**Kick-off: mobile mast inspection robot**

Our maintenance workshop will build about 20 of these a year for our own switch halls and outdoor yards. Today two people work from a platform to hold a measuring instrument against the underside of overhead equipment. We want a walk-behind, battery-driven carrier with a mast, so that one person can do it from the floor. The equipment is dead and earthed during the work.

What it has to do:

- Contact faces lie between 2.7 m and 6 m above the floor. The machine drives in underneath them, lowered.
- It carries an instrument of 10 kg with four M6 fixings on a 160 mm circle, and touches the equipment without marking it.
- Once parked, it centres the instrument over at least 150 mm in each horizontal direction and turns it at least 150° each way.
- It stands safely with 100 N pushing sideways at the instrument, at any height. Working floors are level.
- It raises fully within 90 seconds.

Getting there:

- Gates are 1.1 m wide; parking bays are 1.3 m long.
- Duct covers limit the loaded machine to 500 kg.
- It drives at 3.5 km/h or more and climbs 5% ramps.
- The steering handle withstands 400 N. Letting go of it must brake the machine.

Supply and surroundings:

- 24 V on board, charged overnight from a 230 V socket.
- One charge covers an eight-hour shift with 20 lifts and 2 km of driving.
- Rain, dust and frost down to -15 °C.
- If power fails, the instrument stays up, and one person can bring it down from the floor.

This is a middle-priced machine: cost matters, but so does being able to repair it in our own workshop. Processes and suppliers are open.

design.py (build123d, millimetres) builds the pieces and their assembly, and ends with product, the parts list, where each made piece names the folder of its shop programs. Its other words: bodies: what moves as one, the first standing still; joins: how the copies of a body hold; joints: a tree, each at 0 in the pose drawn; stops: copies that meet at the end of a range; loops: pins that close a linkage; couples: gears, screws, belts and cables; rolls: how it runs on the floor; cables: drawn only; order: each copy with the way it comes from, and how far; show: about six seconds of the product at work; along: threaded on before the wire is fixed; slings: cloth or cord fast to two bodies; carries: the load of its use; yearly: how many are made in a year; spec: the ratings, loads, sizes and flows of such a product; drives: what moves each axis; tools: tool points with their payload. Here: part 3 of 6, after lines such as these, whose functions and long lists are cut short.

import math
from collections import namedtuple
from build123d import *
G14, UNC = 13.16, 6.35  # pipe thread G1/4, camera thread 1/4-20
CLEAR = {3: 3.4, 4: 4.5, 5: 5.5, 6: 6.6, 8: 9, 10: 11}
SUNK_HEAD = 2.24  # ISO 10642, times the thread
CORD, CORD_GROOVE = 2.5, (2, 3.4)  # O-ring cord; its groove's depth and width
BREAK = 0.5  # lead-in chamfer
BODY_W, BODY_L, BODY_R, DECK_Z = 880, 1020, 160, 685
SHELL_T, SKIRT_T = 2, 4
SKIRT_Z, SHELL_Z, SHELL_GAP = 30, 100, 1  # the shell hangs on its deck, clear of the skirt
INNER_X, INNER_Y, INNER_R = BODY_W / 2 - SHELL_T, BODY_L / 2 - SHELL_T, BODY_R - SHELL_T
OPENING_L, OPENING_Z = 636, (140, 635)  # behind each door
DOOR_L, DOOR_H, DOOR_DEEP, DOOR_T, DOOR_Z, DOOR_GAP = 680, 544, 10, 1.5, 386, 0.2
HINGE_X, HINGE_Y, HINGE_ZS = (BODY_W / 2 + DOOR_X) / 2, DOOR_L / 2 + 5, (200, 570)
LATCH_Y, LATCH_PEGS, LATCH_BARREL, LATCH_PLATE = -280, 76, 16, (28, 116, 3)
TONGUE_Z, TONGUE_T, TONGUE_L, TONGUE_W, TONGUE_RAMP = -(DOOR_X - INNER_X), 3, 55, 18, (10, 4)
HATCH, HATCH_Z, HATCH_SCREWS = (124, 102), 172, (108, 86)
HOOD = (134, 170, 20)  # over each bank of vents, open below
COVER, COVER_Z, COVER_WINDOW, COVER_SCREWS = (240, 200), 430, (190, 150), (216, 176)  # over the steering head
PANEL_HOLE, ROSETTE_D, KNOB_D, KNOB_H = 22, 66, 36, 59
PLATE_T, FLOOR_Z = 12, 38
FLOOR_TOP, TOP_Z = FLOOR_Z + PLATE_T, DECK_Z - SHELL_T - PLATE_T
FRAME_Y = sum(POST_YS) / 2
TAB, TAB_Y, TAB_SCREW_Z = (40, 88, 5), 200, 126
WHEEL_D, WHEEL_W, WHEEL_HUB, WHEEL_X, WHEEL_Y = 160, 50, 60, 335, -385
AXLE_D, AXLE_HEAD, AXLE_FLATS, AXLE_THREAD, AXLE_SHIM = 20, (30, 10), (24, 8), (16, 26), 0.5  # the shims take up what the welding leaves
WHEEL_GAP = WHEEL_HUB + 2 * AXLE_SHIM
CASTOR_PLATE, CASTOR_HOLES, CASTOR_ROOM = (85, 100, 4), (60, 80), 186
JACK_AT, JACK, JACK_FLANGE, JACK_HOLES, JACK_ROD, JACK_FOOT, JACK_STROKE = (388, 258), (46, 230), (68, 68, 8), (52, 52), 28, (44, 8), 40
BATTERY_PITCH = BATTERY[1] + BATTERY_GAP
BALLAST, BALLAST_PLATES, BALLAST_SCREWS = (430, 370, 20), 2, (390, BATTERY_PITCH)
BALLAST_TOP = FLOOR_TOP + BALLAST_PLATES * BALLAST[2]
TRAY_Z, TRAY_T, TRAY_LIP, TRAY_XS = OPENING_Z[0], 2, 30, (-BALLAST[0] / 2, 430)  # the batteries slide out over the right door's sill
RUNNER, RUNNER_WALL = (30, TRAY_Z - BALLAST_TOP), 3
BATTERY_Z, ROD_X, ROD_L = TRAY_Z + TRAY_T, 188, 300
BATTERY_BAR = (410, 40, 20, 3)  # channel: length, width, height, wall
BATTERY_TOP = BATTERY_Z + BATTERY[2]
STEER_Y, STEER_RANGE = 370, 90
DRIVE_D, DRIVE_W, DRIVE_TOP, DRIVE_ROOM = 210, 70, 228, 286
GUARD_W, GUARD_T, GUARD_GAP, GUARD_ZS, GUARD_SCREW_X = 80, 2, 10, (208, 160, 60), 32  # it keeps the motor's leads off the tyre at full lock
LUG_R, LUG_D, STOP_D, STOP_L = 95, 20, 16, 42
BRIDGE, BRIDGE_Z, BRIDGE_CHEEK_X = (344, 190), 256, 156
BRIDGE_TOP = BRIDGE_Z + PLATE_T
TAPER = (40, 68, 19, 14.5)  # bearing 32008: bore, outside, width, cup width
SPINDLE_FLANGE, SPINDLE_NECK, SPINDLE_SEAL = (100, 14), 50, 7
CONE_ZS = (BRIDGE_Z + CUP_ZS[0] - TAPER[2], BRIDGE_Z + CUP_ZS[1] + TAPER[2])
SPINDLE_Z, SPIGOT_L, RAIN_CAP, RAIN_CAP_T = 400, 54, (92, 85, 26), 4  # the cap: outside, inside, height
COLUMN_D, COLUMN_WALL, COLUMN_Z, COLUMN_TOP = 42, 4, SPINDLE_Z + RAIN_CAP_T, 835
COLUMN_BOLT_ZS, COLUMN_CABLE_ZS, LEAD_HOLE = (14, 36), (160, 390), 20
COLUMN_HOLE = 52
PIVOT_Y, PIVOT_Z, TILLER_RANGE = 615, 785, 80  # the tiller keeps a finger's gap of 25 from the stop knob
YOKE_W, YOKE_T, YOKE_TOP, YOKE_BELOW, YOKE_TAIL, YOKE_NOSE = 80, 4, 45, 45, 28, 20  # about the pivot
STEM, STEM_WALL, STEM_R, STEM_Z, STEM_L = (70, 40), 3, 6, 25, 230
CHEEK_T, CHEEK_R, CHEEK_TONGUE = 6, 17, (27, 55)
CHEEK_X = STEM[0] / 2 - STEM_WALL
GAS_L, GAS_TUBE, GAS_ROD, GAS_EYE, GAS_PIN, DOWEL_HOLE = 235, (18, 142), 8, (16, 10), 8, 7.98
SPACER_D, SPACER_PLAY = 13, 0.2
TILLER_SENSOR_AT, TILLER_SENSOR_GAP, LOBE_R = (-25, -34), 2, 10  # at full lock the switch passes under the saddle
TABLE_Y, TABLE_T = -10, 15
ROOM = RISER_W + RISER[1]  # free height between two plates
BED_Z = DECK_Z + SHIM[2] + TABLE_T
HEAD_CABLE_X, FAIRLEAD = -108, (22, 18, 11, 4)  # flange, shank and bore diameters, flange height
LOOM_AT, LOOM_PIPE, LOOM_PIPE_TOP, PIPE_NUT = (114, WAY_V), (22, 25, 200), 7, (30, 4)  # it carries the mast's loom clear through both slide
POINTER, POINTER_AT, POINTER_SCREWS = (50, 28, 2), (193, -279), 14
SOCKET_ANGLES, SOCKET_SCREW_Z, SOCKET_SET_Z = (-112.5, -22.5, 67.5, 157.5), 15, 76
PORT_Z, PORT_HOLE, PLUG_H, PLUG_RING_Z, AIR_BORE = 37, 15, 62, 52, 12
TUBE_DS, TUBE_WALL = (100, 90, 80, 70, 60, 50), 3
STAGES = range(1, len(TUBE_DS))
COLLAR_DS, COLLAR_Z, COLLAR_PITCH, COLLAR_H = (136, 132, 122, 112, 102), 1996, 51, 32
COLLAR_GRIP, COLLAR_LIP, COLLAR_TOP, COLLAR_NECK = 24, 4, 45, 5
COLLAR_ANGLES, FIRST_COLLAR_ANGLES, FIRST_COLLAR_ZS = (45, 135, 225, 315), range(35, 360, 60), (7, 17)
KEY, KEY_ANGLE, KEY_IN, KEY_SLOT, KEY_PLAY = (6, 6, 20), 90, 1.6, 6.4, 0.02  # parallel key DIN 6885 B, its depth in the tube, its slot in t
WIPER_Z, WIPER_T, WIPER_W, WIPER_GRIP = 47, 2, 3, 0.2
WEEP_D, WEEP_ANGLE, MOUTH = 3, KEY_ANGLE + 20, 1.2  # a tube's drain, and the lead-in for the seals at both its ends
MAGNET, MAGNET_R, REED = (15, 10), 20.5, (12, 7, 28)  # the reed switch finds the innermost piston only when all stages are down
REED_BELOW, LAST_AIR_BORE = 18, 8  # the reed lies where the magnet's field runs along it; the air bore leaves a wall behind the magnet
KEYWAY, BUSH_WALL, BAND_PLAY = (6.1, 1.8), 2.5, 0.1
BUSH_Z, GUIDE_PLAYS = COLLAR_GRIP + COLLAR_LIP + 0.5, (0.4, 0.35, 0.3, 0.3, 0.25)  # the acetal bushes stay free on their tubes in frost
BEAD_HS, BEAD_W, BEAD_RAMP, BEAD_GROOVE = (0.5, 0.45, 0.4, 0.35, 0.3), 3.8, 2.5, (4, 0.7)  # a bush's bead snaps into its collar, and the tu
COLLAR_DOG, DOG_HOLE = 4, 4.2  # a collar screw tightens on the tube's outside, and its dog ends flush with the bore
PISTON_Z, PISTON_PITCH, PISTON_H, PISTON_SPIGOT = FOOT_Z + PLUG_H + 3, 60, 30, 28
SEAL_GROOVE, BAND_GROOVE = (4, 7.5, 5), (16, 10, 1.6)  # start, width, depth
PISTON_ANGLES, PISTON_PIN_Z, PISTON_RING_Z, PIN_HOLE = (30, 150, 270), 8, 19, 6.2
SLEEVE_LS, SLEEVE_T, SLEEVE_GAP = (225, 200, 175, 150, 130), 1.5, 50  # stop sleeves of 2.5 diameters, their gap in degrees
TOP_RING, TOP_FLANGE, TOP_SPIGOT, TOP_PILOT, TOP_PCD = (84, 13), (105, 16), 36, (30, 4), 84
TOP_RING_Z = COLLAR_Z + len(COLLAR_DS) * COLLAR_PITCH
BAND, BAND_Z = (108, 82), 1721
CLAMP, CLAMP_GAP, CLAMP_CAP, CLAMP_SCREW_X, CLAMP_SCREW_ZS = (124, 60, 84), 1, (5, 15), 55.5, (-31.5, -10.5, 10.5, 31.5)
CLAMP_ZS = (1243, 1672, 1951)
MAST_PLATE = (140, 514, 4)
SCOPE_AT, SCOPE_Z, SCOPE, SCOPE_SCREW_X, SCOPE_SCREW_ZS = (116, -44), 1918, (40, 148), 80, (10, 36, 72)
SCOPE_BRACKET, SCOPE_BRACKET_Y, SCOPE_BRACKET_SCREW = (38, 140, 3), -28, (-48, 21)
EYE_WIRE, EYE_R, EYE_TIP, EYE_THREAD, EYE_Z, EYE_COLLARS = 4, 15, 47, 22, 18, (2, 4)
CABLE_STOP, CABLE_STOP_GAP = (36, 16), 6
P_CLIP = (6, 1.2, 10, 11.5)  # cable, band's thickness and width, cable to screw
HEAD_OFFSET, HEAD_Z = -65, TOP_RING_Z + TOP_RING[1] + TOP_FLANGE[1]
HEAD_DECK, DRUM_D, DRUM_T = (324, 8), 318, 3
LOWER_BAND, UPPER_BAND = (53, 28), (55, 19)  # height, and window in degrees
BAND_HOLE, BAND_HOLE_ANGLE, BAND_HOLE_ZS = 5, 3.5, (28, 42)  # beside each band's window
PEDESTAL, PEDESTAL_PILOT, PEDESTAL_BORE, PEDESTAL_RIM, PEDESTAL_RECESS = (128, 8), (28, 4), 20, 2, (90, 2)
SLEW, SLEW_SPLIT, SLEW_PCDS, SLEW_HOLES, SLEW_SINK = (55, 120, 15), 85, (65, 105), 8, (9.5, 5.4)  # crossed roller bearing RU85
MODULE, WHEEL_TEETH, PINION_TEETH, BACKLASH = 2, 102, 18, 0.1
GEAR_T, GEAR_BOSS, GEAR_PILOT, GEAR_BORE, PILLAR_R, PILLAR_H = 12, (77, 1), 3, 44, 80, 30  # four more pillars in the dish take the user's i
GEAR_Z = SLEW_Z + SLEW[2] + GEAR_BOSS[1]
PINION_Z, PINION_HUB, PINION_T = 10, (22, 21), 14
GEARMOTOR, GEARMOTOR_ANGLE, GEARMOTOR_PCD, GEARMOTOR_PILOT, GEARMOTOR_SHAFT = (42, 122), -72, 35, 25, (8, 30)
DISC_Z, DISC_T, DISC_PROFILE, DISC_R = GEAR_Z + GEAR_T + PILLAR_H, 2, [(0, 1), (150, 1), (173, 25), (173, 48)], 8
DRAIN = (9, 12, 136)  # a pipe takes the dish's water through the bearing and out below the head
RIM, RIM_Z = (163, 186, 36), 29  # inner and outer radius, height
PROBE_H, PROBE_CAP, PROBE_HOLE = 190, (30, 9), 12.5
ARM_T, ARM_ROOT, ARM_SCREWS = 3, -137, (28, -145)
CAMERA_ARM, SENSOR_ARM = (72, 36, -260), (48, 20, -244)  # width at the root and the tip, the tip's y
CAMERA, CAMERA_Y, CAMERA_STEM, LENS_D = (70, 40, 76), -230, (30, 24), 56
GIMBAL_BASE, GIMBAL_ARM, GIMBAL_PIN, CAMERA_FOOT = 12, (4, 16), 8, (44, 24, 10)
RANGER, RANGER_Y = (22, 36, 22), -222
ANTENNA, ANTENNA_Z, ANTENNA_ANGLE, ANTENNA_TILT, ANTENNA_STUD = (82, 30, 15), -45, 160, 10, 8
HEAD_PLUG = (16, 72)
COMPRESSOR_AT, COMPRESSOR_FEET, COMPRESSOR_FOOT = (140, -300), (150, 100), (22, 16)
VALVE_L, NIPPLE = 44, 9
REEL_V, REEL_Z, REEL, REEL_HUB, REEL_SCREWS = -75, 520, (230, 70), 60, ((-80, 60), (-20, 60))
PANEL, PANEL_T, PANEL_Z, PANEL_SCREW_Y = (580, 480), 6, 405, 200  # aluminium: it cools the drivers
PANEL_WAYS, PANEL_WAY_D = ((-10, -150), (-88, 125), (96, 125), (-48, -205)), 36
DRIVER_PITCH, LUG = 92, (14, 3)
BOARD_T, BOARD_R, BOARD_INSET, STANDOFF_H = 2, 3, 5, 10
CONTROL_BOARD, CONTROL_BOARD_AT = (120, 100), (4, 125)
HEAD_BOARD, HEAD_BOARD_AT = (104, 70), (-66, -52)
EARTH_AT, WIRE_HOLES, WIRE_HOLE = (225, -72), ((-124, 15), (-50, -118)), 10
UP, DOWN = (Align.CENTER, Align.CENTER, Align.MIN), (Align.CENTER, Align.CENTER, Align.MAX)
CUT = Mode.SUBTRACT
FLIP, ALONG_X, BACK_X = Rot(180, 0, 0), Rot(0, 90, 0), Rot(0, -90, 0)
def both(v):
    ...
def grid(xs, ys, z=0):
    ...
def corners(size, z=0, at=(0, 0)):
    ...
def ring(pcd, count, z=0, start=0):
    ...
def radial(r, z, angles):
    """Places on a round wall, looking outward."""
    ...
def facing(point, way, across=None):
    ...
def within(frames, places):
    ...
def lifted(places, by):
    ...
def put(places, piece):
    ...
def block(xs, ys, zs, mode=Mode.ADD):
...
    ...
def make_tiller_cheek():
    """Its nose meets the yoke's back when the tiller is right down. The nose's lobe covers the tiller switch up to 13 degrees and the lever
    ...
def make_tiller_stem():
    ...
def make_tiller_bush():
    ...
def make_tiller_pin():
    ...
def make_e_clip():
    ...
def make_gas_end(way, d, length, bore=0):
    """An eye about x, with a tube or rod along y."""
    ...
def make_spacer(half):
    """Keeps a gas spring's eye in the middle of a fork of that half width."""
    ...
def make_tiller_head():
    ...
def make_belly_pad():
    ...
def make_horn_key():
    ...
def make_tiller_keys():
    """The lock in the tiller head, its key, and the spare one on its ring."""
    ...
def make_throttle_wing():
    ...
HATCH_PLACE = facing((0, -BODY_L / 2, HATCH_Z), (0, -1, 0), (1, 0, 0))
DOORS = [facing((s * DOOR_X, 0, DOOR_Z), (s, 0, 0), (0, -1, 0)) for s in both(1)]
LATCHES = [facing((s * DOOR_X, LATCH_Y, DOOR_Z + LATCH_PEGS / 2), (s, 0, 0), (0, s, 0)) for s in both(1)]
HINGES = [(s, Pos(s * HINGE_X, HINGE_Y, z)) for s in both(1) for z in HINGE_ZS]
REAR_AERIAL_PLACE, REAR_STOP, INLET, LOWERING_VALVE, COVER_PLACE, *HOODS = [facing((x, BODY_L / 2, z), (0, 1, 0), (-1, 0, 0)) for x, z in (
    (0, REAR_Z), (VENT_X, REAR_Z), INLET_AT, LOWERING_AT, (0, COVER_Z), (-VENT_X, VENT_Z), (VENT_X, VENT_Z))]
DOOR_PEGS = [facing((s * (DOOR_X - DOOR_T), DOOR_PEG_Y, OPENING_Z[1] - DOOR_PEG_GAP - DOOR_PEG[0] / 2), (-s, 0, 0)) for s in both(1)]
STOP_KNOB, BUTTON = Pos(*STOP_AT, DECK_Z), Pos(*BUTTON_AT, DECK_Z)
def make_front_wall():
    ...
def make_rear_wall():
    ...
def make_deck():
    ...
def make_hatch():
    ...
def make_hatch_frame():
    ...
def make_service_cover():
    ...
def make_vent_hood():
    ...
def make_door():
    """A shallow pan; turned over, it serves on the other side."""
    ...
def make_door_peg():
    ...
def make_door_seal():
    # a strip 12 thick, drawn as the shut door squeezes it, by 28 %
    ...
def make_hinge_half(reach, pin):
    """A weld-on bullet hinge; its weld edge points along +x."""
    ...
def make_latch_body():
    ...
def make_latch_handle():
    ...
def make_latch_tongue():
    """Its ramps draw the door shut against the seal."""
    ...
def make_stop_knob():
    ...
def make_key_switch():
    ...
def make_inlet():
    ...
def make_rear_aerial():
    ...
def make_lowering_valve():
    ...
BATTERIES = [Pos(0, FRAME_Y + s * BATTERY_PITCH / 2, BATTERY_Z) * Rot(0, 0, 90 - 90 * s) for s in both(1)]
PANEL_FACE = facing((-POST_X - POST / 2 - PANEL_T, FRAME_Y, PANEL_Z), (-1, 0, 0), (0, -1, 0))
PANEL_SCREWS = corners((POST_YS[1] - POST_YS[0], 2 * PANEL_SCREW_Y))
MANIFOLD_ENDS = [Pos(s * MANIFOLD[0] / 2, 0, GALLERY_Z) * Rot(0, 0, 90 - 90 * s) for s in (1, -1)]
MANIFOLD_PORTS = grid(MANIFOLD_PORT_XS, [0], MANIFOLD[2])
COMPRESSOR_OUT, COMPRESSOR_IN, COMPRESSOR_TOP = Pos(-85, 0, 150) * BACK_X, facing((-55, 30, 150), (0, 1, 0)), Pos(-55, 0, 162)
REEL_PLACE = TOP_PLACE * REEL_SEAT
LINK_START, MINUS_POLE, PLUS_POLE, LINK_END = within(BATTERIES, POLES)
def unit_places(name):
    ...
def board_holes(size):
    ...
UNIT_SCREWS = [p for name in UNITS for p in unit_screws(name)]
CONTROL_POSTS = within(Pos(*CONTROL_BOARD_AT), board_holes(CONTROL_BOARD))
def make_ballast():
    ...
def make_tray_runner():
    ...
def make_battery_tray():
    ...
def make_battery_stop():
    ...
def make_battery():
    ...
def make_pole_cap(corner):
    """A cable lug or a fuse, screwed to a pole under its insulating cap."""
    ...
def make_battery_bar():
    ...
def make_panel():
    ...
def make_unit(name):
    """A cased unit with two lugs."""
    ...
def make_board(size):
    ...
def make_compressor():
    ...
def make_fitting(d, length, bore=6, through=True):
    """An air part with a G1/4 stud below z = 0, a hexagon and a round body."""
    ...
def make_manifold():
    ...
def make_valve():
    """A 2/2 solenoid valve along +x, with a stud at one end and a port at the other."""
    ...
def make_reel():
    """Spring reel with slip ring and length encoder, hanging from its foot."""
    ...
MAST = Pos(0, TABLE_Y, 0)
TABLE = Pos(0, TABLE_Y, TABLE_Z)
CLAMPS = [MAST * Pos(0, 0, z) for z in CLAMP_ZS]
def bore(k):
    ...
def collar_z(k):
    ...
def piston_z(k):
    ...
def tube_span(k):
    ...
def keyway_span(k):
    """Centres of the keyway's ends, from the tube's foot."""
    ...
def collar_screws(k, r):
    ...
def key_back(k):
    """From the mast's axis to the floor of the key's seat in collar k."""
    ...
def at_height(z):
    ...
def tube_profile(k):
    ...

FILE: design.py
def make_mast_tube(k):
    # the cross holes are rounded inside with a back-deburring blade; drawn square
    (low, high), r = tube_span(k), TUBE_DS[k] / 2
    with BuildPart() as tube:
        spun(tube_profile(k))
        if k < STAGES[-1]:
            drill(within(Pos(0, 0, high - low - COLLAR_GRIP), collar_screws(k + 1, r)), DOG_HOLE, 2 * TUBE_WALL)
            sill = high - SLEEVE_LS[k] if k else BAND_Z + BAND[1]
            drill(radial(r, sill - low + WEEP_D, [WEEP_ANGLE]), WEEP_D, 2 * TUBE_WALL)  # just above the raised piston; the outer tube's clears the band
        else:
            drill(radial(r, high - low - TOP_RING[1] / 2, COLLAR_ANGLES), PIN_HOLE, 2 * TUBE_WALL)
        if k:
            drill(radial(r, PISTON_PIN_Z, PISTON_ANGLES), PIN_HOLE, 2 * TUBE_WALL)
            start, end = keyway_span(k)
            with BuildSketch(Plane((0, r, (start + end) / 2), (0, 0, 1), (0, 1, 0))):
                SlotCenterToCenter(end - start, KEYWAY[0])
            extrude(amount=-KEYWAY[1], mode=CUT)
        else:
            drill(radial(r, SOCKET_SCREW_Z, SOCKET_ANGLES), CLEAR[6], 2 * TUBE_WALL)
            drill(radial(r, PORT_Z, [-90]), PORT_HOLE, 2 * TUBE_WALL)
    return tube.part


def piston_profile(k):
    r, spigot, top, hole = bore(k - 1) / 2 - 0.4, bore(k) / 2 - 0.1, PISTON_H + PISTON_SPIGOT, (AIR_BORE if k < STAGES[-1] else LAST_AIR_BORE) / 2
    grooves = [p for start, width, depth in (SEAL_GROOVE, BAND_GROOVE) for p in groove(r, start, width, depth - 0.4)]
    return [(hole, 0), (r - 1, 0), (r, 1), *grooves, (r, PISTON_H), (spigot, PISTON_H),
            *groove(spigot, PISTON_H + PISTON_RING_Z, CORD_GROOVE[1], CORD_GROOVE[0] - 0.1), (spigot, top - 1), (spigot - 1, top), (hole, top)]


def make_piston(k):
    with BuildPart() as piston:
        spun(piston_profile(k))
        tap(radial(bore(k) / 2 - 0.1, PISTON_H + PISTON_PIN_Z, PISTON_ANGLES), 6, 9)
        if k == STAGES[-1]:
            drill(radial(MAGNET_R + 2, PISTON_H + PISTON_PIN_Z, [KEY_ANGLE]), MAGNET[0] + 0.2, MAGNET[1] + 2, point=True)
    return piston.part


def make_reed_switch():
    width, thick, length = REED
    with BuildPart() as switch:
        block(both(width / 2), (TUBE_DS[0] / 2 - 1, TUBE_DS[0] / 2 + thick), (-length, 0))
        Cylinder(TUBE_DS[0] / 2, length, align=DOWN, mode=CUT)
    return switch.part


def make_piston_seal(k):
    """A U-cup whose lips look down, at the air."""
    r = bore(k - 1) / 2
    root = r - SEAL_GROOVE[2]
    return make_turned([(root, 0.3), (root + 1.2, 0.3), (root + 2.5, 4), (r - 0.7, 0.3), (r + 0.7, 0.8), (r - 0.2, 4.5), (r - 0.2, SEAL_GROOVE[1]), (root, SEAL_GROOVE[1])])


def make_split_ring(inner, outer, height, gap, toward):
    with BuildPart() as band:
        plane = Plane.XZ.rotated((0, 0, toward + gap / 2))
        revolve(outline([(inner, 0), (outer, 0), (outer, height), (inner, height)], plane), Axis.Z, 360 - gap)
    return band.part


def make_guide_band(k):
    r = bore(k - 1) / 2
    return make_split_ring(r - BAND_GROOVE[2], r - BAND_PLAY / 2, BAND_GROOVE[1] - 0.2, 4, 0)


def sleeve_radius(k):
    """It springs shut on its tube."""
    return TUBE_DS[k] / 2 - 0.03


def make_stop_sleeve(k):
    return make_split_ring(sleeve_radius(k), sleeve_radius(k) + SLEEVE_T, SLEEVE_LS[k - 1], SLEEVE_GAP, KEY_ANGLE)


def collar_profile(k):
    r, tube, inner, c = COLLAR_DS[k - 1] / 2, TUBE_DS[k - 1] / 2, TUBE_DS[k] / 2, BREAK
    neck, lip, seat = tube + COLLAR_NECK, inner + 0.4, inner + BUSH_WALL
    return [(tube + 0.1 + c, 0), (r - 1, 0), (r, 1), (r, COLLAR_H - 2), (r - 2, COLLAR_H), (neck, COLLAR_H), (neck, COLLAR_TOP - c), (neck - c, COLLAR_TOP),
            (seat + c, COLLAR_TOP), (seat, COLLAR_TOP - c), *groove(seat, BUSH_Z, BEAD_GROOVE[0], -BEAD_GROOVE[1])[::-1], (seat, COLLAR_GRIP + COLLAR_LIP),
            (lip, COLLAR_GRIP + COLLAR_LIP), (lip, COLLAR_GRIP), (tube + 0.1, COLLAR_GRIP), (tube + 0.1, c)]


def make_collar(k):
    with BuildPart() as collar:
        r, tube = COLLAR_DS[k - 1] / 2, TUBE_DS[k - 1] / 2
        spun(collar_profile(k))
        drill(collar_screws(k, r), 6, r - tube + 2)
        block(both(KEY[0] / 2 + KEY_PLAY), (0, key_back(k)), (0, COLLAR_TOP), CUT)
        if k in EYE_COLLARS:
            drill(radial(r, EYE_Z, [180]), EYE_WIRE, r - tube + 2)
    return collar.part


def guide_bush_profile(k):
    inner, seat, flange = (TUBE_DS[k] + GUIDE_PLAYS[k - 1]) / 2, TUBE_DS[k] / 2 + BUSH_WALL + 0.04, TUBE_DS[k - 1] / 2 + 1
    low, catch, bead, c = BUSH_Z, BUSH_Z + BEAD_W, BEAD_HS[k - 1], BREAK
    return [(inner + c, low), (seat - c, low), (seat + bead, low + BEAD_RAMP), *groove(seat + bead, catch, COLLAR_TOP - catch, bead), (flange, COLLAR_TOP), (flange, COLLAR_PITCH),
            (inner + c, COLLAR_PITCH), (inner, COLLAR_PITCH - c), *groove(inner, WIPER_Z, WIPER_T, -WIPER_W)[::-1], (inner, low + c)]


def make_guide_bush(k):
    with BuildPart() as bush:
        spun(guide_bush_profile(k))
        block(both(KEY_SLOT / 2), (0, TUBE_DS[k]), (0, COLLAR_TOP), CUT)
    return bush.part


def make_mast_key():
    with BuildPart() as key:
        Box(*KEY, align=(Align.CENTER, Align.MAX, Align.MIN))
        chamfer(key.edges().group_by(Axis.Z)[-1], BREAK)
    return key.part


def make_wiper(k):
    """A flat rubber ring; its tongue wipes the keyway."""
    r = TUBE_DS[k] / 2
    with BuildPart() as wiper:
        add(make_ring(2 * (r - WIPER_GRIP), 2 * (r + WIPER_W), WIPER_T))
        block(both(KEYWAY[0] / 2), (r - KEYWAY[1], r), (0, WIPER_T))
    return wiper.part


def top_plug_profile():
    r, (flange, thick), (pilot, high), c = bore(STAGES[-1]) / 2 - 0.1, TOP_FLANGE, TOP_PILOT, BREAK
    return [(0, -TOP_SPIGOT), (r - 1, -TOP_SPIGOT), (r, 1 - TOP_SPIGOT), *groove(r, 6 - TOP_SPIGOT, CORD_GROOVE[1], CORD_GROOVE[0] - 0.1), (r, 0), (flange / 2 - 1, 0), (flange / 2, 1),
            (flange / 2, thick - c), (flange / 2 - c, thick), (pilot / 2 - 0.1, thick), (pilot / 2 - 0.1, thick + high - c), (pilot / 2 - 0.1 - c, thick + high), (0, thick + high)]


def make_top_plug():
    with BuildPart() as plug:
        spun(top_plug_profile())
        drill(ring(TOP_PCD, 6, TOP_FLANGE[1]), 6, TOP_FLANGE[1])
        drill(radial(bore(STAGES[-1]) / 2 - 0.1, -TOP_RING[1] / 2, COLLAR_ANGLES), PIN_HOLE, 4.5, point=True)  # the ring's screws tighten in these
    return plug.part


def top_ring_profile():
    return sleeve_profile(TUBE_DS[-1] + 0.2, *TOP_RING)


def make_top_ring():
    with BuildPart() as collar:
        spun(top_ring_profile())
        drill(radial(TOP_RING[0] / 2, TOP_RING[1] / 2, COLLAR_ANGLES), 6, 20)
    return collar.part


def band_profile():
    return sleeve_profile(TUBE_DS[0] + 0.3, *BAND)


def make_mast_band():
    return make_turned(band_profile())


def clamp_screws(zs, y):
    return [facing((x, y, z), (0, -1, 0)) for x in both(CLAMP_SCREW_X) for z in zs]


BRACKET_HOLES = [Pos(CLAMP[0] / 2, SCOPE_BRACKET_SCREW[0], z) * ALONG_X for z in both(SCOPE_BRACKET_SCREW[1])]
CABLE_CLIPS = within(CLAMPS[:2], BRACKET_HOLES[1:])
SCOPE_SCREWS = [facing((SCOPE_SCREW_X, SCOPE_BRACKET_Y, z), (0, -1, 0)) for z in SCOPE_SCREW_ZS]
PLATE_Z = sum(CLAMP_ZS[:2]) / 2
PLATE_SCREWS = within([Pos(0, 0, z - PLATE_Z) for z in CLAMP_ZS[:2]], clamp_screws(CLAMP_SCREW_ZS[::3], -CLAMP[1] - MAST_PLATE[2]))


def make_clamp_block():
    with BuildPart() as clamp:
        block(both(CLAMP[0] / 2), (-CLAMP[1], -CLAMP_GAP), both(CLAMP[2] / 2))
        Cylinder(TUBE_DS[0] / 2, CLAMP[2], mode=CUT)
        counterbore(clamp_screws(CLAMP_SCREW_ZS, -CLAMP[1]), 5, CLAMP[1])
        tap(BRACKET_HOLES, 5, 10)
    return clamp.part


def make_clamp_cap():
    wall, ear = CLAMP_CAP
    with BuildPart() as cap:
        with BuildSketch(Plane.XY.offset(-CLAMP[2] / 2)) as section:
            Circle(TUBE_DS[0] / 2 + wall)
            Rectangle(CLAMP[0], 2 * ear)
            fillet(section.vertices().filter_by(lambda v: abs(v.X) < CLAMP[0] / 2 - 1 and abs(v.Y - ear) < 0.01), 11)
            Circle(TUBE_DS[0] / 2, mode=CUT)
            with Locations((0, CLAMP_GAP)):
                Rectangle(2 * CLAMP[0], CLAMP[0], align=(Align.CENTER, Align.MAX), mode=CUT)
        extrude(amount=CLAMP[2])
        drill(clamp_screws(CLAMP_SCREW_ZS, CLAMP_GAP), 5, 2 * ear)
    return cap.part


def make_p_clip():
    """Its screw stands on the origin, and the cable runs along x."""
    d, t, width, reach = P_CLIP
    with BuildPart() as clip:
        loop = Pos(width / 2, reach, d / 2 + t) * ALONG_X
        block(both(width / 2), (-width / 2, reach), (0, 2 * t))
        boss([loop * FLIP], d + 2 * t, width)
        drill([loop], d, width)
        drill([Pos(0, 0, 2 * t)], CLEAR[5], 2 * t)
    return clip.part


def make_mast_plate():
    with BuildPart() as plate:
        extrude(rounded(MAST_PLATE, 5, Plane.XZ.offset(CLAMP[1])), MAST_PLATE[2])
        drill(PLATE_SCREWS, CLEAR[5], MAST_PLATE[2])
    return plate.part


def make_scope_bracket():
    width, height, t = SCOPE_BRACKET
    x, y = CLAMP[0] / 2 + t / 2, SCOPE_BRACKET_Y + t / 2
    with BuildPart() as bracket:
        extrude(bent([(x, -CLAMP[1]), (x, y), (x + width, y)], t, t, Plane.XY.offset(-4)), height, dir=(0, 0, 1))
        drill(within(Pos(t, 0, CLAMP_ZS[2] - SCOPE_Z), BRACKET_HOLES), CLEAR[5], t)
        drill(SCOPE_SCREWS, CLEAR[4], t)
    return bracket.part


SCOPE_RINGS = ((0, 12), (74, 11), (134, 8))  # start and height


def make_scope():
    """The upward alignment camera, with its foot and the post of its hood."""
    (x, y), (d, length) = SCOPE_AT, SCOPE
    with BuildPart() as scope:
        boss([Pos(x, y)], d - 4, length)
        block((SCOPE_SCREW_X - 9, x - d / 2 - 0.5), (SCOPE_BRACKET_Y - 5, SCOPE_BRACKET_Y), (0, length - 12))
        for z in (20, 96):
            block((SCOPE_SCREW_X + 8, x), (y, SCOPE_BRACKET_Y), (z, z + 30))
        block((x + 10, x + d / 2 + 12), (y - 8, y + 8), (88, 130))
        block((x - 12, x + 14), (y + 8, y + 16), (length, length + 22))
        drill([Pos(x, y, length)], d - 18, 6)
        drill(lifted(SCOPE_SCREWS, 5), CLEAR[4], 5)
    return scope.part


def make_scope_rings():
    with BuildPart() as rings:
        for z, height in SCOPE_RINGS:
            boss([Pos(*SCOPE_AT, z)], SCOPE[0], height)
        boss(within(Pos(*SCOPE_AT), ring(SCOPE[0] - 2, 2, 0, -100)[:1] + ring(SCOPE[0] - 2, 1, 0, -150)), 3, sum(SCOPE_RINGS[-1]))
        drill([Pos(*SCOPE_AT, SCOPE[1])], SCOPE[0] - 4, SCOPE[1])
    return rings.part


def make_scope_lid():
    (x, y), z = SCOPE_AT, SCOPE[1] + 22
    with BuildPart() as lid:
        loft([rounded((30, 10), 2, Plane.XY.offset(z), (x + 2, y + 12)), rounded((60, 8), 2, Plane.XY.offset(z + 42), (x + 20, y - 16))])
    return lid.part


EYE_NECK = 8  # radius of the bend between stem and ring
EYE_TURN = math.degrees(math.acos(EYE_NECK / (EYE_NECK + EYE_R)))
EYE_STEM = -HEAD_CABLE_X - EYE_TIP - (EYE_NECK + EYE_R) * math.sin(math.radians(EYE_TURN))
EYE_WRAP = 325  # the mouth is narrower than the cable, which is threaded through plug first


def make_cable_eye():
    """A wire ring on a threaded stem that starts at the origin and runs along +x."""
    with BuildPart() as eye:
        with BuildLine() as path:
            stem = Line((0, 0), (EYE_STEM, 0))
            neck = JernArc(stem @ 1, stem % 1, EYE_NECK, -EYE_TURN)
            JernArc(neck @ 1, neck % 1, EYE_R, EYE_WRAP)
        with BuildSketch(Plane.YZ):
            Circle(EYE_WIRE / 2)
        sweep(path=path.line)
    return eye.part


def make_cable_stop():
    d, height = CABLE_STOP
    return make_turned([(3.5, 0), (d / 2 - 2, 0), (d / 2, 2), (d / 2, height / 2), (d / 4, height), (3.5, height)])


# ================================================================ head
HEAD = Pos(0, TABLE_Y + HEAD_OFFSET, HEAD_Z)
HEAD_SCREWS = within(Pos(0, -HEAD_OFFSET), ring(TOP_PCD, 6, HEAD_DECK[1]))
GEAR_CENTRES = MODULE * (WHEEL_TEETH + PINION_TEETH) / 2

GEARMOTOR_PLACE = Rot(0, 0, GEARMOTOR_ANGLE) * Pos(GEAR_CENTRES, 0, 0)
GEARMOTOR_SCREWS = ring(GEARMOTOR_PCD, 4, 0, 45)
SLEW_INNER, SLEW_OUTER = (ring(pcd, SLEW_HOLES, 0, 180 / SLEW_HOLES) for pcd in SLEW_PCDS)
PILLARS = ring(2 * PILLAR_R, 4, 0, 45)
GEAR_PLACE = HEAD * Rot(0, 0, GEARMOTOR_ANGLE) * Pos(0, 0, GEAR_Z)
DISC_PILLARS = within(Rot(0, 0, GEARMOTOR_ANGLE), PILLARS)
HEAD_POSTS = within(Pos(*HEAD_BOARD_AT) * FLIP, board_holes(HEAD_BOARD))
ARM_HOLES = grid(both(ARM_SCREWS[0] / 2), [ARM_SCREWS[1]])
RANGER_HOLES = grid([0], [RANGER_Y + y for y in both(10)])
PLUG_PLACE = Pos(HEAD_CABLE_X, -HEAD_OFFSET)
PROBE_PLACE = Pos(0, -HEAD_OFFSET, DISC_T)
ANTENNA_PLACE = Rot(0, 0, ANTENNA_ANGLE) * Pos(DRUM_D / 2, 0, ANTENNA_Z)
CAMERA_PLACE = Pos(0, CAMERA_Y, -LOWER_BAND[0])


def make_head_deck():
    d, t = HEAD_DECK
    with BuildPart() as deck:
        Cylinder(d / 2, t, align=UP)
        drill([Pos(0, 0, t)], PEDESTAL_PILOT[0], t)
        drill([Pos(0, -HEAD_OFFSET, t)], TOP_PILOT[0], t)
        with Locations(*HEAD_SCREWS):
            CounterSinkHole(CLEAR[6] / 2, SUNK_HEAD * 3, t, 90)
        drill(lifted(SLEW_OUTER, t), 5, t)
        drill(lifted([GEARMOTOR_PLACE], t), GEARMOTOR_PILOT + 0.5, t)
        drill(lifted(within(GEARMOTOR_PLACE, GEARMOTOR_SCREWS), t), CLEAR[4], t)
        drill(lifted(ARM_HOLES, t), CLEAR[5], t)
        drill(HEAD_POSTS, 3, t)
        drill(lifted([PLUG_PLACE], t), 12, t)
        drill([Pos(x, y, t) for x, y in WIRE_HOLES], WIRE_HOLE, t)
    return deck.part


def make_band(height, gap):
    with BuildPart() as band:
        add(make_split_ring(DRUM_D / 2 - DRUM_T, DRUM_D / 2, height, gap, -90))
        for z in BAND_HOLE_ZS:
            drill(radial(DRUM_D / 2, z, [-90 - gap / 2 - BAND_HOLE_ANGLE]), BAND_HOLE, 2 * DRUM_T)
    return band.part


def make_upper_band():
    return make_band(*UPPER_BAND)


def make_lower_band():
    with BuildPart() as band:
        add(make_band(*LOWER_BAND))
        drill(radial(DRUM_D / 2, LOWER_BAND[0] + ANTENNA_Z, [ANTENNA_ANGLE]), 6, 2 * DRUM_T)
    return band.part


def pedestal_profile():
    """Its rim centres the bearing's outer ring; the inner ring turns over the recess."""
    (d, height), (pilot, deep), (recess, sunk), seat, hole, c = PEDESTAL, PEDESTAL_PILOT, PEDESTAL_RECESS, SLEW[1] / 2 + 0.03, PEDESTAL_BORE / 2, BREAK
    top = height + PEDESTAL_RIM
    return [(hole + c, -deep), (pilot / 2 - 0.1 - c, -deep), (pilot / 2 - 0.1, c - deep), (pilot / 2 - 0.1, 0), (d / 2, 0), (d / 2, top), (seat + c, top), (seat, top - c),
            (seat, height), (recess / 2, height), (recess / 2, height - sunk), (hole + c, height - sunk), (hole, height - sunk - c), (hole, c - deep)]


def make_pedestal():
    with BuildPart() as pedestal:
        spun(pedestal_profile())
        drill(lifted(SLEW_OUTER, PEDESTAL[1]), CLEAR[5], PEDESTAL[1])
    return pedestal.part


def make_slew_inner():
    r, h = SLEW_SPLIT / 2 - 0.05, SLEW[2]
    with BuildPart() as race:
        spun([(SLEW[0] / 2, 0), (r, 0), (r, h / 2 - 3), (r + 3, h / 2), (r, h / 2 + 3), (r, h), (SLEW[0] / 2, h)])
        drill(lifted(SLEW_INNER, h), 5, h)
    return race.part


def make_slew_outer():
    r, h = SLEW_SPLIT / 2 + 0.05, SLEW[2]
    with BuildPart() as race:
        spun([(r, 0), (SLEW[1] / 2, 0), (SLEW[1] / 2, h), (r, h), (r, h / 2 + 3), (r + 3, h / 2), (r, h / 2 - 3)])
        drill(lifted(SLEW_OUTER, h), CLEAR[5], h)
        drill(lifted(SLEW_OUTER, h), *SLEW_SINK)
    return race.part


def teeth(count, z, start=0):
    """Involute teeth of 20 degrees; one stands at the angle start."""
    pitch = MODULE * count / 2
    base, root, tip = pitch * math.cos(math.radians(20)), pitch - 1.25 * MODULE, pitch + MODULE
    involute = lambda r: math.tan(a := math.acos(min(base / r, 1))) - a
    half = lambda r: math.degrees((math.pi * MODULE / 2 - BACKLASH) / (2 * pitch) + involute(pitch) - involute(r))
    at = lambda r, a: Vector(r, 0).rotate(Axis.Z, a)
    low, step = max(base, root + 0.4), 360 / count
    foot = half(low) + math.degrees(0.15 / root)
    edges = []
    for a in (start + k * step for k in range(count)):
        for s in both(1):
            edges.append(Edge.make_line(at(root, a + s * foot), at(low, a + s * half(low))))
            edges.append(Edge.make_three_point_arc(*[at(r, a + s * half(r)) for r in (low, (low + tip) / 2, tip)]))
        edges.append(Edge.make_three_point_arc(*[at(tip, a + s * half(tip)) for s in (-1, 0, 1)]))
        edges.append(Edge.make_three_point_arc(*[at(root, a + s) for s in (foot, step / 2, step - foot)]))
    return Pos(0, 0, z) * Face(Wire(edges))


def gear_profile(r=MODULE * (WHEEL_TEETH + 2) / 2):
    (hub, high), pilot, hole = GEAR_BOSS, SLEW[0] / 2 - 0.02, GEAR_BORE / 2
    low = -high - GEAR_PILOT
    return [(hole, low), (pilot - BREAK, low), (pilot, low + BREAK), (pilot, -high), (hub / 2, -high), (hub / 2, 0), (r, 0), (r, GEAR_T), (hole + 2, GEAR_T), (hole, GEAR_T - 2)]


def make_head_gear():
    with BuildPart() as gear:
        extrude(teeth(WHEEL_TEETH, 0), GEAR_T, dir=(0, 0, 1))
        drill([Pos(0, 0, GEAR_T)], GEAR_BOSS[0], GEAR_T)
        spun(gear_profile(SLEW[1] / 2))
        drill(lifted(SLEW_INNER, GEAR_T), CLEAR[5], GEAR_T + GEAR_BOSS[1])
        drill(lifted(PILLARS, GEAR_T), 6, GEAR_T)
    return gear.part


def pinion_profile():
    r, (hub, high), hole = MODULE * (PINION_TEETH + 2) / 2, PINION_HUB, GEARMOTOR_SHAFT[0] / 2 + 0.01
    return [(hole + BREAK, 0), (hub / 2, 0), (hub / 2, high), (r, high), (r, high + PINION_T), (hole, high + PINION_T), (hole, BREAK)]


def make_head_pinion():
    with BuildPart() as pinion:
        hub, high = PINION_HUB
        extrude(teeth(PINION_TEETH, high, 180 / PINION_TEETH), PINION_T, dir=(0, 0, 1))
        Cylinder(hub / 2, high, align=UP)
        spun([(0, 0), pinion_profile()[0], *pinion_profile()[:-3:-1], (0, high + PINION_T)], CUT)
        drill(radial(hub / 2, high / 2, [0]), 5, hub / 2)
    return pinion.part


def make_gearmotor():
    d, length = GEARMOTOR
    with BuildPart() as motor:
        spun([(0, -length), (d / 2, -length), *groove(d / 2, -58, 2, 1), (d / 2, 0), (GEARMOTOR_PILOT / 2, 0), (GEARMOTOR_PILOT / 2, 2), (0, 2)])
        drill(GEARMOTOR_SCREWS, 4, 8)
        drill([Pos(0, 0, 2)], GEARMOTOR_SHAFT[0] + 0.1, 14)
    return motor.part


def make_gearmotor_shaft():
    d, length = GEARMOTOR_SHAFT
    with BuildPart() as shaft:
        boss([Pos(0, 0, -11.9)], d, length + 11.9)
        block((d / 2 - 1, d), both(d), (PINION_Z + 2, length), CUT)
    return shaft.part


def make_disc():
    with BuildPart() as disc:
        revolve(bent(DISC_PROFILE, DISC_T, DISC_R, Plane.XZ), Axis.Z)
        drill(lifted(DISC_PILLARS, DISC_T), CLEAR[6], DISC_T)
        drill([Pos(0, 0, DISC_T)], DRAIN[1] + 0.1, DISC_T)
        drill([PROBE_PLACE], PROBE_HOLE, DISC_T)
    return disc.part


def make_drain_pipe():
    return make_ring(*DRAIN)


def make_soft_rim():
    inner, outer, height = RIM
    (lip, top) = DISC_PROFILE[-1]
    with BuildPart() as rim:
        revolve(rounded((outer - inner, height), 10, Plane.XZ, ((inner + outer) / 2, RIM_Z + height / 2)), Axis.Z)
        spun([(lip - DISC_T / 2 + 0.02, RIM_Z - 1), (lip + DISC_T / 2 - 0.02, RIM_Z - 1), (lip + DISC_T / 2 - 0.02, top), (lip - DISC_T / 2 + 0.02, top)], CUT)
    return rim.part


def make_probe():
    """A rod on a close-wound spring: it reports the target, then folds over and lets the rim land."""
    cap, high = PROBE_CAP
    return make_turned([(0, -16), (6, -16), (6, 0), (9, 0), (9, 16), (3, 20), (3, 56), (1.5, 58), (1.5, PROBE_H - high), (cap / 2 - 3, PROBE_H - high), (cap / 2, PROBE_H - high / 2),
                        (cap / 2 - 5, PROBE_H), (0, PROBE_H)])


def arm_outline(arm, z):
    root, tip, end = arm
    knee = -HEAD_DECK[0] / 2 - 8
    return outline([(root / 2, ARM_ROOT), (-root / 2, ARM_ROOT), (-root / 2, knee), (-tip / 2, end), (tip / 2, end), (root / 2, knee)], Plane.XY.offset(z), 3)


def make_camera_arm():
    drop, web = LOWER_BAND[0] - ARM_T / 2, -DRUM_D / 2
    with BuildPart() as arm:
        extrude(bent([(ARM_ROOT, -ARM_T / 2), (web, -ARM_T / 2), (web, -drop), (CAMERA_ARM[2], -drop)], ARM_T, ARM_T, Plane.YZ), CAMERA_ARM[0] / 2, both=True)
        extrude(arm_outline(CAMERA_ARM, 0), LOWER_BAND[0], dir=(0, 0, -1), mode=Mode.INTERSECT)
        drill(ARM_HOLES, CLEAR[5], ARM_T)
        drill([CAMERA_PLACE * FLIP], CLEAR[6], ARM_T)
    return arm.part


def make_sensor_arm():
    with BuildPart() as arm:
        extrude(arm_outline(SENSOR_ARM, 0), ARM_T, dir=(0, 0, 1))
        drill(lifted(ARM_HOLES, ARM_T), CLEAR[5], ARM_T)
        drill(lifted(RANGER_HOLES, ARM_T), CLEAR[3], ARM_T)
    return arm.part


CAMERA_AXIS = Pos(0, 0, -CAMERA_STEM[1] - CAMERA[2] / 2)
CAMERA_FACE = CAMERA_AXIS * facing((0, -CAMERA[1] / 2, 0), (0, -1, 0), (1, 0, 0))


def make_gimbal_base():
    with BuildPart() as base:
        Cylinder(CAMERA_STEM[0] / 2, GIMBAL_BASE, align=DOWN)
        Cylinder(GIMBAL_PIN / 2, GIMBAL_BASE + GIMBAL_ARM[0], align=DOWN)
        drill([Pos()], UNC, GIMBAL_BASE - 1)
    return base.part


def make_gimbal_yoke():
    (t, width), top, axis = GIMBAL_ARM, -GIMBAL_BASE - 0.1, CAMERA_AXIS.position.Z
    span = CAMERA[0] + 0.2 + 2 * t
    with BuildPart() as yoke:
        extrude(channel(span, top - axis, t, 2, Plane((0, 0, top), (1, 0, 0), (0, 1, 0))), width / 2, both=True)
        for side in within(CAMERA_AXIS, [ALONG_X, BACK_X]):
            boss(lifted([side], span / 2 - t), 2 * width, 2 * t)
            boss(lifted([side], span / 2 - 2 * t), GIMBAL_PIN, t)
        drill([Pos(0, 0, top)], GIMBAL_PIN + 0.1, t)
    return yoke.part


def make_camera():
    with BuildPart() as camera:
        extrude(rounded((CAMERA[0], CAMERA[2]), 8, Plane(CAMERA_FACE)), -CAMERA[1])
        chamfer(camera.edges().group_by(Axis.Y)[0], 2)
        drill(lifted(within(CAMERA_AXIS, [ALONG_X, BACK_X]), CAMERA[0] / 2), GIMBAL_PIN + 0.1, GIMBAL_ARM[0])
    return camera.part


def make_camera_foot():
    with BuildPart() as foot:
        extrude(rounded(CAMERA_FOOT, 5, Plane.XY.offset(-CAMERA_STEM[1] - CAMERA[2])), -CAMERA_FOOT[2])
        chamfer(foot.edges().group_by(Axis.Z)[0], 2)
    return foot.part


def make_lens():
    r = LENS_D / 2
    return make_turned([(0, 0), (r, 0), (r, 9), (r - 1, 10), (r - 5, 10), (r - 8, 4), (r - 14, 7), (r - 21, 8.6), (0, 9)])


def make_ranger():
    with BuildPart() as ranger:
        extrude(rounded(RANGER, 4, at=(0, RANGER_Y)), RANGER[2])
        drill(lifted(RANGER_HOLES, RANGER[2]), 12, 2)
        drill([p * FLIP for p in RANGER_HOLES], 3, 7)
    return ranger.part


def make_antenna():
    length, width, thick = ANTENNA
    with BuildPart() as antenna:
        boss([BACK_X], 6, ANTENNA_STUD)
        boss([ALONG_X], 10, 10)
        tilt = Pos(6, 0, 0) * Rot(0, -ANTENNA_TILT, 0) * ALONG_X
        boss([tilt], 5, 16)
        rows = [(12, 0.5, 0.4), (30, 0.8, 0.7), (length - 6, 1, 1), (length + 12, 0.7, 0.6)]
        loft([rounded((thick * a, width * b), 2.5, Plane(tilt * Pos(0, 0, z))) for z, a, b in rows], ruled=True)
    return antenna.part


def make_head_plug():
    d, length = HEAD_PLUG
    return make_turned([(0, -length), (5, -length), (6, 18 - length), (d / 2, 22 - length), (d / 2, -26), (d / 2 + 2, -26), (d / 2 + 2, -12), (d / 2, -12), (d / 2, 0), (6, 0), (6, HEAD_DECK[1] + 8), (0, HEAD_DECK[1] + 8)])


# ================================================================ assembly
HERE, HALF_TURN = Pos(), Rot(0, 0, 180)
SUPPLY_VALVE, VENT_VALVE = within(VALVE_BLOCK, MANIFOLD_ENDS)
VALVE_PORT = Pos(VALVE_L, 0, 0) * ALONG_X
LOWERING_PORT, RELIEF_PORT, SWITCH_PORT, MAST_PORT = within(VALVE_BLOCK, MANIFOLD_PORTS)
CHECK_VALVE_L, FITTING_L = 42, 22
CHECK_VALVE = COMPRESSOR * COMPRESSOR_OUT
TILLER_SIDES = [PIVOT * Pos(s * CHEEK_X, 0, 0) * Rot(0, -90 * s, 0) for s in both(1)]
TILLER_SENSOR = PIVOT * Pos(CHEEK_X + TILLER_SENSOR_GAP, *TILLER_SENSOR_AT) * ALONG_X
TONGUES = [p * Pos(0, 0, TONGUE_Z) * Rot(0, 0, 90 + 90 * s) for s, p in zip(both(1), LATCHES)]
COLLARS = [at_height(collar_z(k)) for k in STAGES]
PISTONS = [at_height(piston_z(k)) for k in STAGES]
PISTON_RING = PISTON_H + PISTON_RING_Z + CORD_GROOVE[1] / 2
TOP_PLUG = at_height(TOP_RING_Z + TOP_RING[1])
DISC = HEAD * Pos(0, 0, DISC_Z)
PINION = HEAD * GEARMOTOR_PLACE
GIMBAL = HEAD * CAMERA_PLACE
PIPE_TOP = TABLE * Pos(*LOOM_AT, LOOM_PIPE_TOP)
PIPE_FOOT = PIPE_TOP * Pos(0, 0, -LOOM_PIPE[2])
SADDLE_Z = BED_Z + ROOM
POINTER_PLACE = MAST * Pos(*POINTER_AT, SADDLE_Z) * FLIP
MAGNET_PLACE = PISTONS[-1] * Pos(0, 0, PISTON_H + PISTON_PIN_Z)
REED_PLACE = MAGNET_PLACE * Pos(0, 0, REED[2] / 2 - REED_BELOW)


def stage(k, z=0):
    return PISTONS[k - 1] * Pos(0, 0, z)


def on_panel(places, z=0):
    return within(PANEL_FACE * Pos(0, 0, z), places)


if __name__ == "__main__":
    assembly = Compound(children=[
        # frame
        Pos(0, 0, FLOOR_Z) * make_floor_plate(),  # Floor plate-1
        *put(within(Pos(0, 0, SKIRT_Z), [HERE, HALF_TURN]), make_skirt()),  # Skirt
        *put([facing((s * INNER_X, y, TAB_SCREW_Z), (s, 0, 0), (0, s, 0)) for s in both(1) for y in both(TAB_Y)], make_sill_tab()),  # Sill tab
        *put(POSTS, make_post()),  # Post
        TOP_PLACE * make_top_plate(),  # Top plate-1
        *put(LOOM_TABS, make_loom_tab()),  # Loom tab
        *put(grid([x + c for x in both(WHEEL_X) for c in both((WHEEL_GAP + PLATE_T) / 2)], [WHEEL_Y], WHEEL_D / 2), make_wheel_cheek()),  # Wheel cheek
        *put(grid(both(WHEEL_X), [WHEEL_Y], FLOOR_TOP), make_mudguard()),  # Mudguard
        *put(CASTORS, make_castor_arch()),  # Castor arch
        *put(grid(both(BRIDGE_CHEEK_X), [STEER_Y], FLOOR_TOP), make_bridge_cheek()),  # Bridge cheek
        STEER * Pos(0, 0, BRIDGE_Z) * make_steering_bridge(),  # Steering bridge-1
        *put(within(STEER * Pos(0, 0, BRIDGE_TOP + 6 - STOP_L), STEERING_STOPS), make_steering_stop()),  # Steering stop
        # wheels
        *put(lifted(WHEELS, -WHEEL_HUB / 2), make_ring(AXLE_D, AXLE_D + 8, WHEEL_HUB)),  # Wheel bearing
        *put(lifted(within(WHEELS, [HERE, FLIP]), WHEEL_HUB / 2), make_ring(AXLE_D + 0.05, AXLE_D + 8, AXLE_SHIM)),  # Axle shim
        *put(WHEELS, make_wheel_centre()),  # Wheel centre
        *put(WHEELS, make_tyre(WHEEL_D, WHEEL_W, 10)),  # Wheel tyre
        *put(lifted(WHEELS, -AXLE_GRIP / 2), make_wheel_axle()),  # Wheel axle
        *put(lifted(WHEELS, AXLE_GRIP / 2), make_ring(17, 30, 3)),  # Axle washer
        *put(lifted(WHEELS, AXLE_GRIP / 2 + 3), make_lock_nut(16)),  # Axle nut
        *put(CASTORS, make_castor_plate()),  # Castor plate
        *put(CASTORS, make_castor_fork()),  # Castor fork
        *put(within(CASTORS, [CASTOR_AXLE]), make_castor_wheel()),  # Castor wheel
        *put([p * FLIP for p in within(CASTORS, corners(CASTOR_HOLES, -CASTOR_PLATE[2]))], make_cap_screw(8, 12)),  # Castor screw
        *put(JACKS, make_jack_case()),  # Jack case
        *put(JACKS, make_jack_ram()),  # Jack ram
        *put(within(JACKS, corners(JACK_HOLES, JACK_FLANGE[2])), make_cap_screw(8, 20)),  # Jack screw
        # drive and steering
        STEER * make_drive_case(),  # Drive case-1
        STEER * DRIVE_AXLE * make_drive_hub(),  # Drive hub-1
        STEER * DRIVE_AXLE * make_tyre(DRIVE_D, DRIVE_W, 16),  # Drive tyre-1
        STEER * Pos(0, 0, DRIVE_TOP) * make_steering_spindle(),  # Steering spindle-1
        *put(within(STEER, lifted(DRIVE_SCREWS, SPINDLE_FLANGE[1])), make_cap_screw(8, 25)),  # Drive screw
        STEER * make_tyre_guard(),  # Tyre guard-1
        *put(within(STEER, lifted(GUARD_SCREWS, GUARD_T)), make_button_screw(5, 10)),  # Guard screw with thread lock
        STEER * Pos(0, 0, BRIDGE_Z) * make_steering_housing(),  # Steering housing-1
        *put(within(STEER * Pos(0, 0, BRIDGE_Z), HOUSING_SCREWS), make_cap_screw(8, 25)),  # Housing screw
        *put(TAPERS, make_taper_cup()),  # Steering bearing cup
        *put(TAPERS, make_taper_cone()),  # Steering bearing cone
        STEER * Pos(0, 0, BRIDGE_Z + BREAK) * make_ring(SPINDLE_NECK, TAPER[1], SPINDLE_SEAL),  # Steering seal-1
        STEER * Pos(0, 0, CONE_ZS[1]) * make_spindle_nut(),  # Spindle nut-1
        STEER * Pos(0, 0, SPINDLE_Z) * make_rain_cap(),  # Rain cap-1
        STEER * Pos(0, 0, COLUMN_Z) * make_steering_column(),  # Steering column-1
        *put(within(STEER * Pos(0, 0, COLUMN_Z), COLUMN_BOLTS), make_cap_screw(8, 55)),  # Column bolt
        *put(within(STEER * Pos(0, 0, COLUMN_Z) * HALF_TURN, COLUMN_BOLTS), make_lock_nut(8)),  # Column nut
        STEER * Pos(0, 0, COLUMN_TOP) * make_column_plug(),  # Column plug-1
        *put(within(STEER * Pos(0, 0, COLUMN_Z), COLUMN_WAYS), make_cable_bush(LEAD_HOLE)),  # Cable bush
        STEER * Pos(0, 0, DECK_Z - SHELL_T) * make_grommet(COLUMN_D, COLUMN_HOLE, SHELL_T),  # Column grommet-1
        # tiller
        PIVOT * make_tiller_yoke(),  # Tiller yoke-1
        STEER * Pos(0, 0, PIVOT_Z - YOKE_BELOW) * make_yoke_web(),  # Yoke web-1
        *put(within(PIVOT, grid(both(CHEEK_X - CHEEK_T / 2), [0])), make_tiller_cheek()),  # Tiller cheek
        PIVOT * Pos(0, 0, STEM_Z) * make_tiller_stem(),  # Tiller stem-1
        *put(TILLER_SIDES, make_tiller_bush()),  # Tiller bush
        PIVOT * Pos(-YOKE_W / 2, 0, 0) * ALONG_X * make_tiller_pin(),  # Tiller pin-1
        PIVOT * Pos(YOKE_W / 2 + 0.35, 0, 0) * ALONG_X * make_e_clip(),  # Tiller clip-1
        GAS_FRONT * make_gas_end(1, *GAS_TUBE, GAS_ROD + 0.1),  # Gas spring tube-1
        GAS_REAR * make_gas_end(-1, GAS_ROD, GAS_L - 80),  # Gas spring rod-1
        GAS_FRONT * Pos(-YOKE_W / 2, 0, 0) * ALONG_X * make_rod(GAS_PIN, YOKE_W),  # Yoke dowel-1
        GAS_REAR * Pos(-CHEEK_X, 0, 0) * ALONG_X * make_rod(GAS_PIN, 2 * CHEEK_X),  # Lever dowel-1
        *put(lifted(within(GAS_FRONT, [BACK_X, ALONG_X]), GAS_EYE[1] / 2 + SPACER_PLAY), make_spacer(YOKE_W / 2 - YOKE_T)),  # Yoke spacer
        *put(lifted(within(GAS_REAR, [BACK_X, ALONG_X]), GAS_EYE[1] / 2 + SPACER_PLAY), make_spacer(CHEEK_X - CHEEK_T)),  # Lever spacer
        TILLER_SENSOR * make_sensor(),  # Tiller switch-1
        GRIP * make_tiller_head(),  # Tiller head-1
        GRIP * make_belly_pad(),  # Belly pad-1
        GRIP * make_horn_key(),  # Horn key-1
        GRIP * make_tiller_keys(),  # Tiller keys-1
        *put([GRIP, GRIP * HALF_TURN], make_throttle_wing()),  # Throttle wing
        *put(within(GRIP, GRIP_SCREWS), make_cap_screw(6, 20)),  # Tiller head screw
        *put(within(PIVOT * Pos(0, 0, STEM_Z), STEM_NUTS) + within(POSTS[:2], POST_NUTS) + within(COVER_PLACE, corners(COVER_SCREWS)), make_rivet_nut()),  # Rivet nut
        # batteries and air
        *put([Pos(0, FRAME_Y, FLOOR_TOP + k * BALLAST[2]) for k in range(BALLAST_PLATES)], make_ballast()),  # Ballast plate
        *put(grid([0], [FRAME_Y + y for y in both(BATTERY_PITCH / 2)], TRAY_Z - RUNNER[1] / 2), make_tray_runner()),  # Tray runner
        Pos(0, FRAME_Y, TRAY_Z) * make_battery_tray(),  # Battery tray-1
        *put(within(Pos(0, FRAME_Y, BATTERY_Z), [HERE, HALF_TURN]), make_battery_stop()),  # Battery stop
        *put(corners(BALLAST_SCREWS, BATTERY_Z + TRAY_T, (0, FRAME_Y)), make_cap_screw(10, 110)),  # Ballast screw
        *put(BATTERIES, make_battery()),  # Battery
        *put([LINK_START, MINUS_POLE, LINK_END], make_pole_cap(12)),  # Pole terminal
        PLUS_POLE * make_pole_cap(4),  # Pole fuse-1
        *put(grid(both(ROD_X), [FRAME_Y], BALLAST_TOP - 14 + ROD_L), make_rod(8, ROD_L, DOWN)),  # Battery rod
        Pos(0, FRAME_Y, BATTERY_TOP) * make_battery_bar(),  # Battery bar-1
        *put(grid(both(ROD_X), [FRAME_Y], BATTERY_TOP + BATTERY_BAR[3]), make_lock_nut(8)),  # Battery nut
        COMPRESSOR * make_compressor(),  # Compressor-1
        *put(within(COMPRESSOR, corners(COMPRESSOR_FEET)), make_ring(CLEAR[6], *COMPRESSOR_FOOT)),  # Compressor foot
        *put(within(COMPRESSOR, corners(COMPRESSOR_FEET, COMPRESSOR_FOOT[1] + 4)), make_cap_screw(6, 30)),  # Compressor screw
        COMPRESSOR * COMPRESSOR_IN * make_fitting(24, 44),  # Intake filter-1
        CHECK_VALVE * make_fitting(16, CHECK_VALVE_L, 8.1),  # Check valve-1
        VALVE_BLOCK * make_manifold(),  # Manifold-1
        *put(within(VALVE_BLOCK, MANIFOLD_HOLES), make_cap_screw(6, 60)),  # Manifold screw
        *put([SUPPLY_VALVE, VENT_VALVE], make_valve()),  # Solenoid valve
        *put([SUPPLY_VALVE * VALVE_PORT, MAST_PORT, LOWERING_PORT], make_fitting(14, FITTING_L, 8.1)),  # Hose fitting
        VENT_VALVE * VALVE_PORT * make_fitting(15, 30, 3),  # Exhaust throttle-1
        *put([RELIEF_PORT, COMPRESSOR * COMPRESSOR_TOP], make_fitting(15, 42, through=False)),  # Relief valve
        SWITCH_PORT * make_fitting(24, 52, 3, False),  # Pressure switch-1
        REEL_PLACE * make_reel(),  # Cable reel-1
        *put([REEL_PLACE * Pos(*at, -5) * FLIP for at in REEL_SCREWS], make_cap_screw(8, 16)),  # Reel screw
        # electrical panel
        PANEL_FACE * make_panel(),  # Panel-1
        *put(on_panel(PANEL_SCREWS), make_cap_screw(6, 20)),  # Panel screw
        *put(on_panel([Pos(*at) for at in PANEL_WAYS], -PANEL_T) + LOOM_TABS, make_grommet(PANEL_WAY_D - 4, PANEL_WAY_D, PANEL_T)),  # Panel grommet
        *put(on_panel(unit_places("Traction controller")), make_unit("Traction controller")),  # Traction controller
        *put(on_panel(unit_places("Charger")), make_unit("Charger")),  # Charger
        *put(on_panel(unit_places("Contactor")), make_unit("Contactor")),  # Contactor
        *put(on_panel(unit_places("Main fuse")), make_unit("Main fuse")),  # Main fuse
        *put(on_panel(unit_places("Drive fuses")), make_unit("Drive fuses")),  # Drive fuses
        *put(on_panel(unit_places("Horn")), make_unit("Horn")),  # Horn
        *put(on_panel(unit_places("Compressor relay")), make_unit("Compressor relay")),  # Compressor relay
        *put(on_panel(unit_places("Safety relay")), make_unit("Safety relay")),  # Safety relay
        *put(on_panel(unit_places("Converter")), make_unit("Converter")),  # Converter
        *put(on_panel(unit_places("Slide driver")), make_unit("Slide driver")),  # Slide driver
        *put(on_panel(unit_places("Radio link")), make_unit("Radio link")),  # Radio link
        *put(on_panel(unit_places("Isolator")), make_unit("Isolator")),  # Isolator
        *put(on_panel(UNIT_SCREWS, LUG[1]), make_cap_screw(4, 8)),  # Unit screw
        PANEL_FACE * Pos(*EARTH_AT) * make_cap_screw(4, 8),  # Earth screw-1
        *put(on_panel(CONTROL_POSTS) + within(HEAD, HEAD_POSTS), make_standoff(3, 5.5, STANDOFF_H, 6)),  # Board standoff

        *put(on_panel([Pos(*CONTROL_BOARD_AT)], STANDOFF_H), make_board(CONTROL_BOARD)),  # Control board
        *put(lifted(on_panel(CONTROL_POSTS) + within(HEAD, HEAD_POSTS), STANDOFF_H + BOARD_T), make_cap_screw(3, 6)),  # Board screw
        # shell
        Pos(0, 0, SHELL_Z) * make_front_wall(),  # Front wall-1
        Pos(0, 0, SHELL_Z) * HALF_TURN * make_rear_wall(),  # Rear wall-1
        Pos(0, 0, DECK_Z) * make_deck(),  # Deck-1
        *put(SILL_SCREWS, make_button_screw(5, 8)),  # Sill screw
        HATCH_PLACE * Pos(0, 0, -SHELL_T) * make_hatch_frame(),  # Hatch frame-1
        HATCH_PLACE * make_hatch(),  # Hatch-1
        *put(within(HATCH_PLACE, corners(HATCH_SCREWS)), make_button_screw(4, 6)),  # Hatch screw
        *put(lifted(HOODS, HOOD[2]), make_vent_hood()),  # Vent hood
        COVER_PLACE * make_service_cover(),  # Service cover-1
        *put(within(COVER_PLACE, corners(COVER_SCREWS, SHELL_T)), make_button_screw(6, 16)),  # Cover screw
        *put(DOORS, make_door()),  # Door
        *put(DOOR_PEGS, make_door_peg()),  # Door peg
        *put([Pos(0, 0, sum(OPENING_Z) / 2 - DOOR_Z) * p for p in DOORS], make_door_seal()),  # Door seal
        *put([p * Rot(0, 0, 90 + 90 * s) for s, p in HINGES], make_hinge_half(HINGE_X - BODY_W / 2, True)),  # Hinge pin half
        *put([p * Rot(0, 0, -90) for s, p in HINGES], make_hinge_half(HINGE_Y - DOOR_L / 2, False)),  # Hinge socket half
        *put(LATCHES, make_latch_body()),  # Latch body
        *put(LATCHES, make_latch_handle()),  # Latch handle
        *put(within(LATCHES, [Pos(0, 0, -DOOR_T) * FLIP]), make_nut(LATCH_BARREL, 19, 2.8)),  # Latch nut
        *put(TONGUES, make_latch_tongue()),  # Latch tongue
        *put(within(TONGUES, [Pos(0, 0, -TONGUE_T) * FLIP]), make_button_screw(4, 8)),  # Tongue screw
        *put([STOP_KNOB, REAR_STOP], make_ring(PANEL_HOLE + 0.4, ROSETTE_D, 1)),  # Stop rosette
        *put(lifted([STOP_KNOB, REAR_STOP], 1), make_stop_knob()),  # Stop knob
        REAR_AERIAL_PLACE * make_rear_aerial(),  # Link antenna-1
        LOWERING_VALVE * make_lowering_valve(),  # Lowering valve-1
        BUTTON * make_key_switch(),  # Key switch-1
        INLET * make_inlet(),  # Charging socket-1
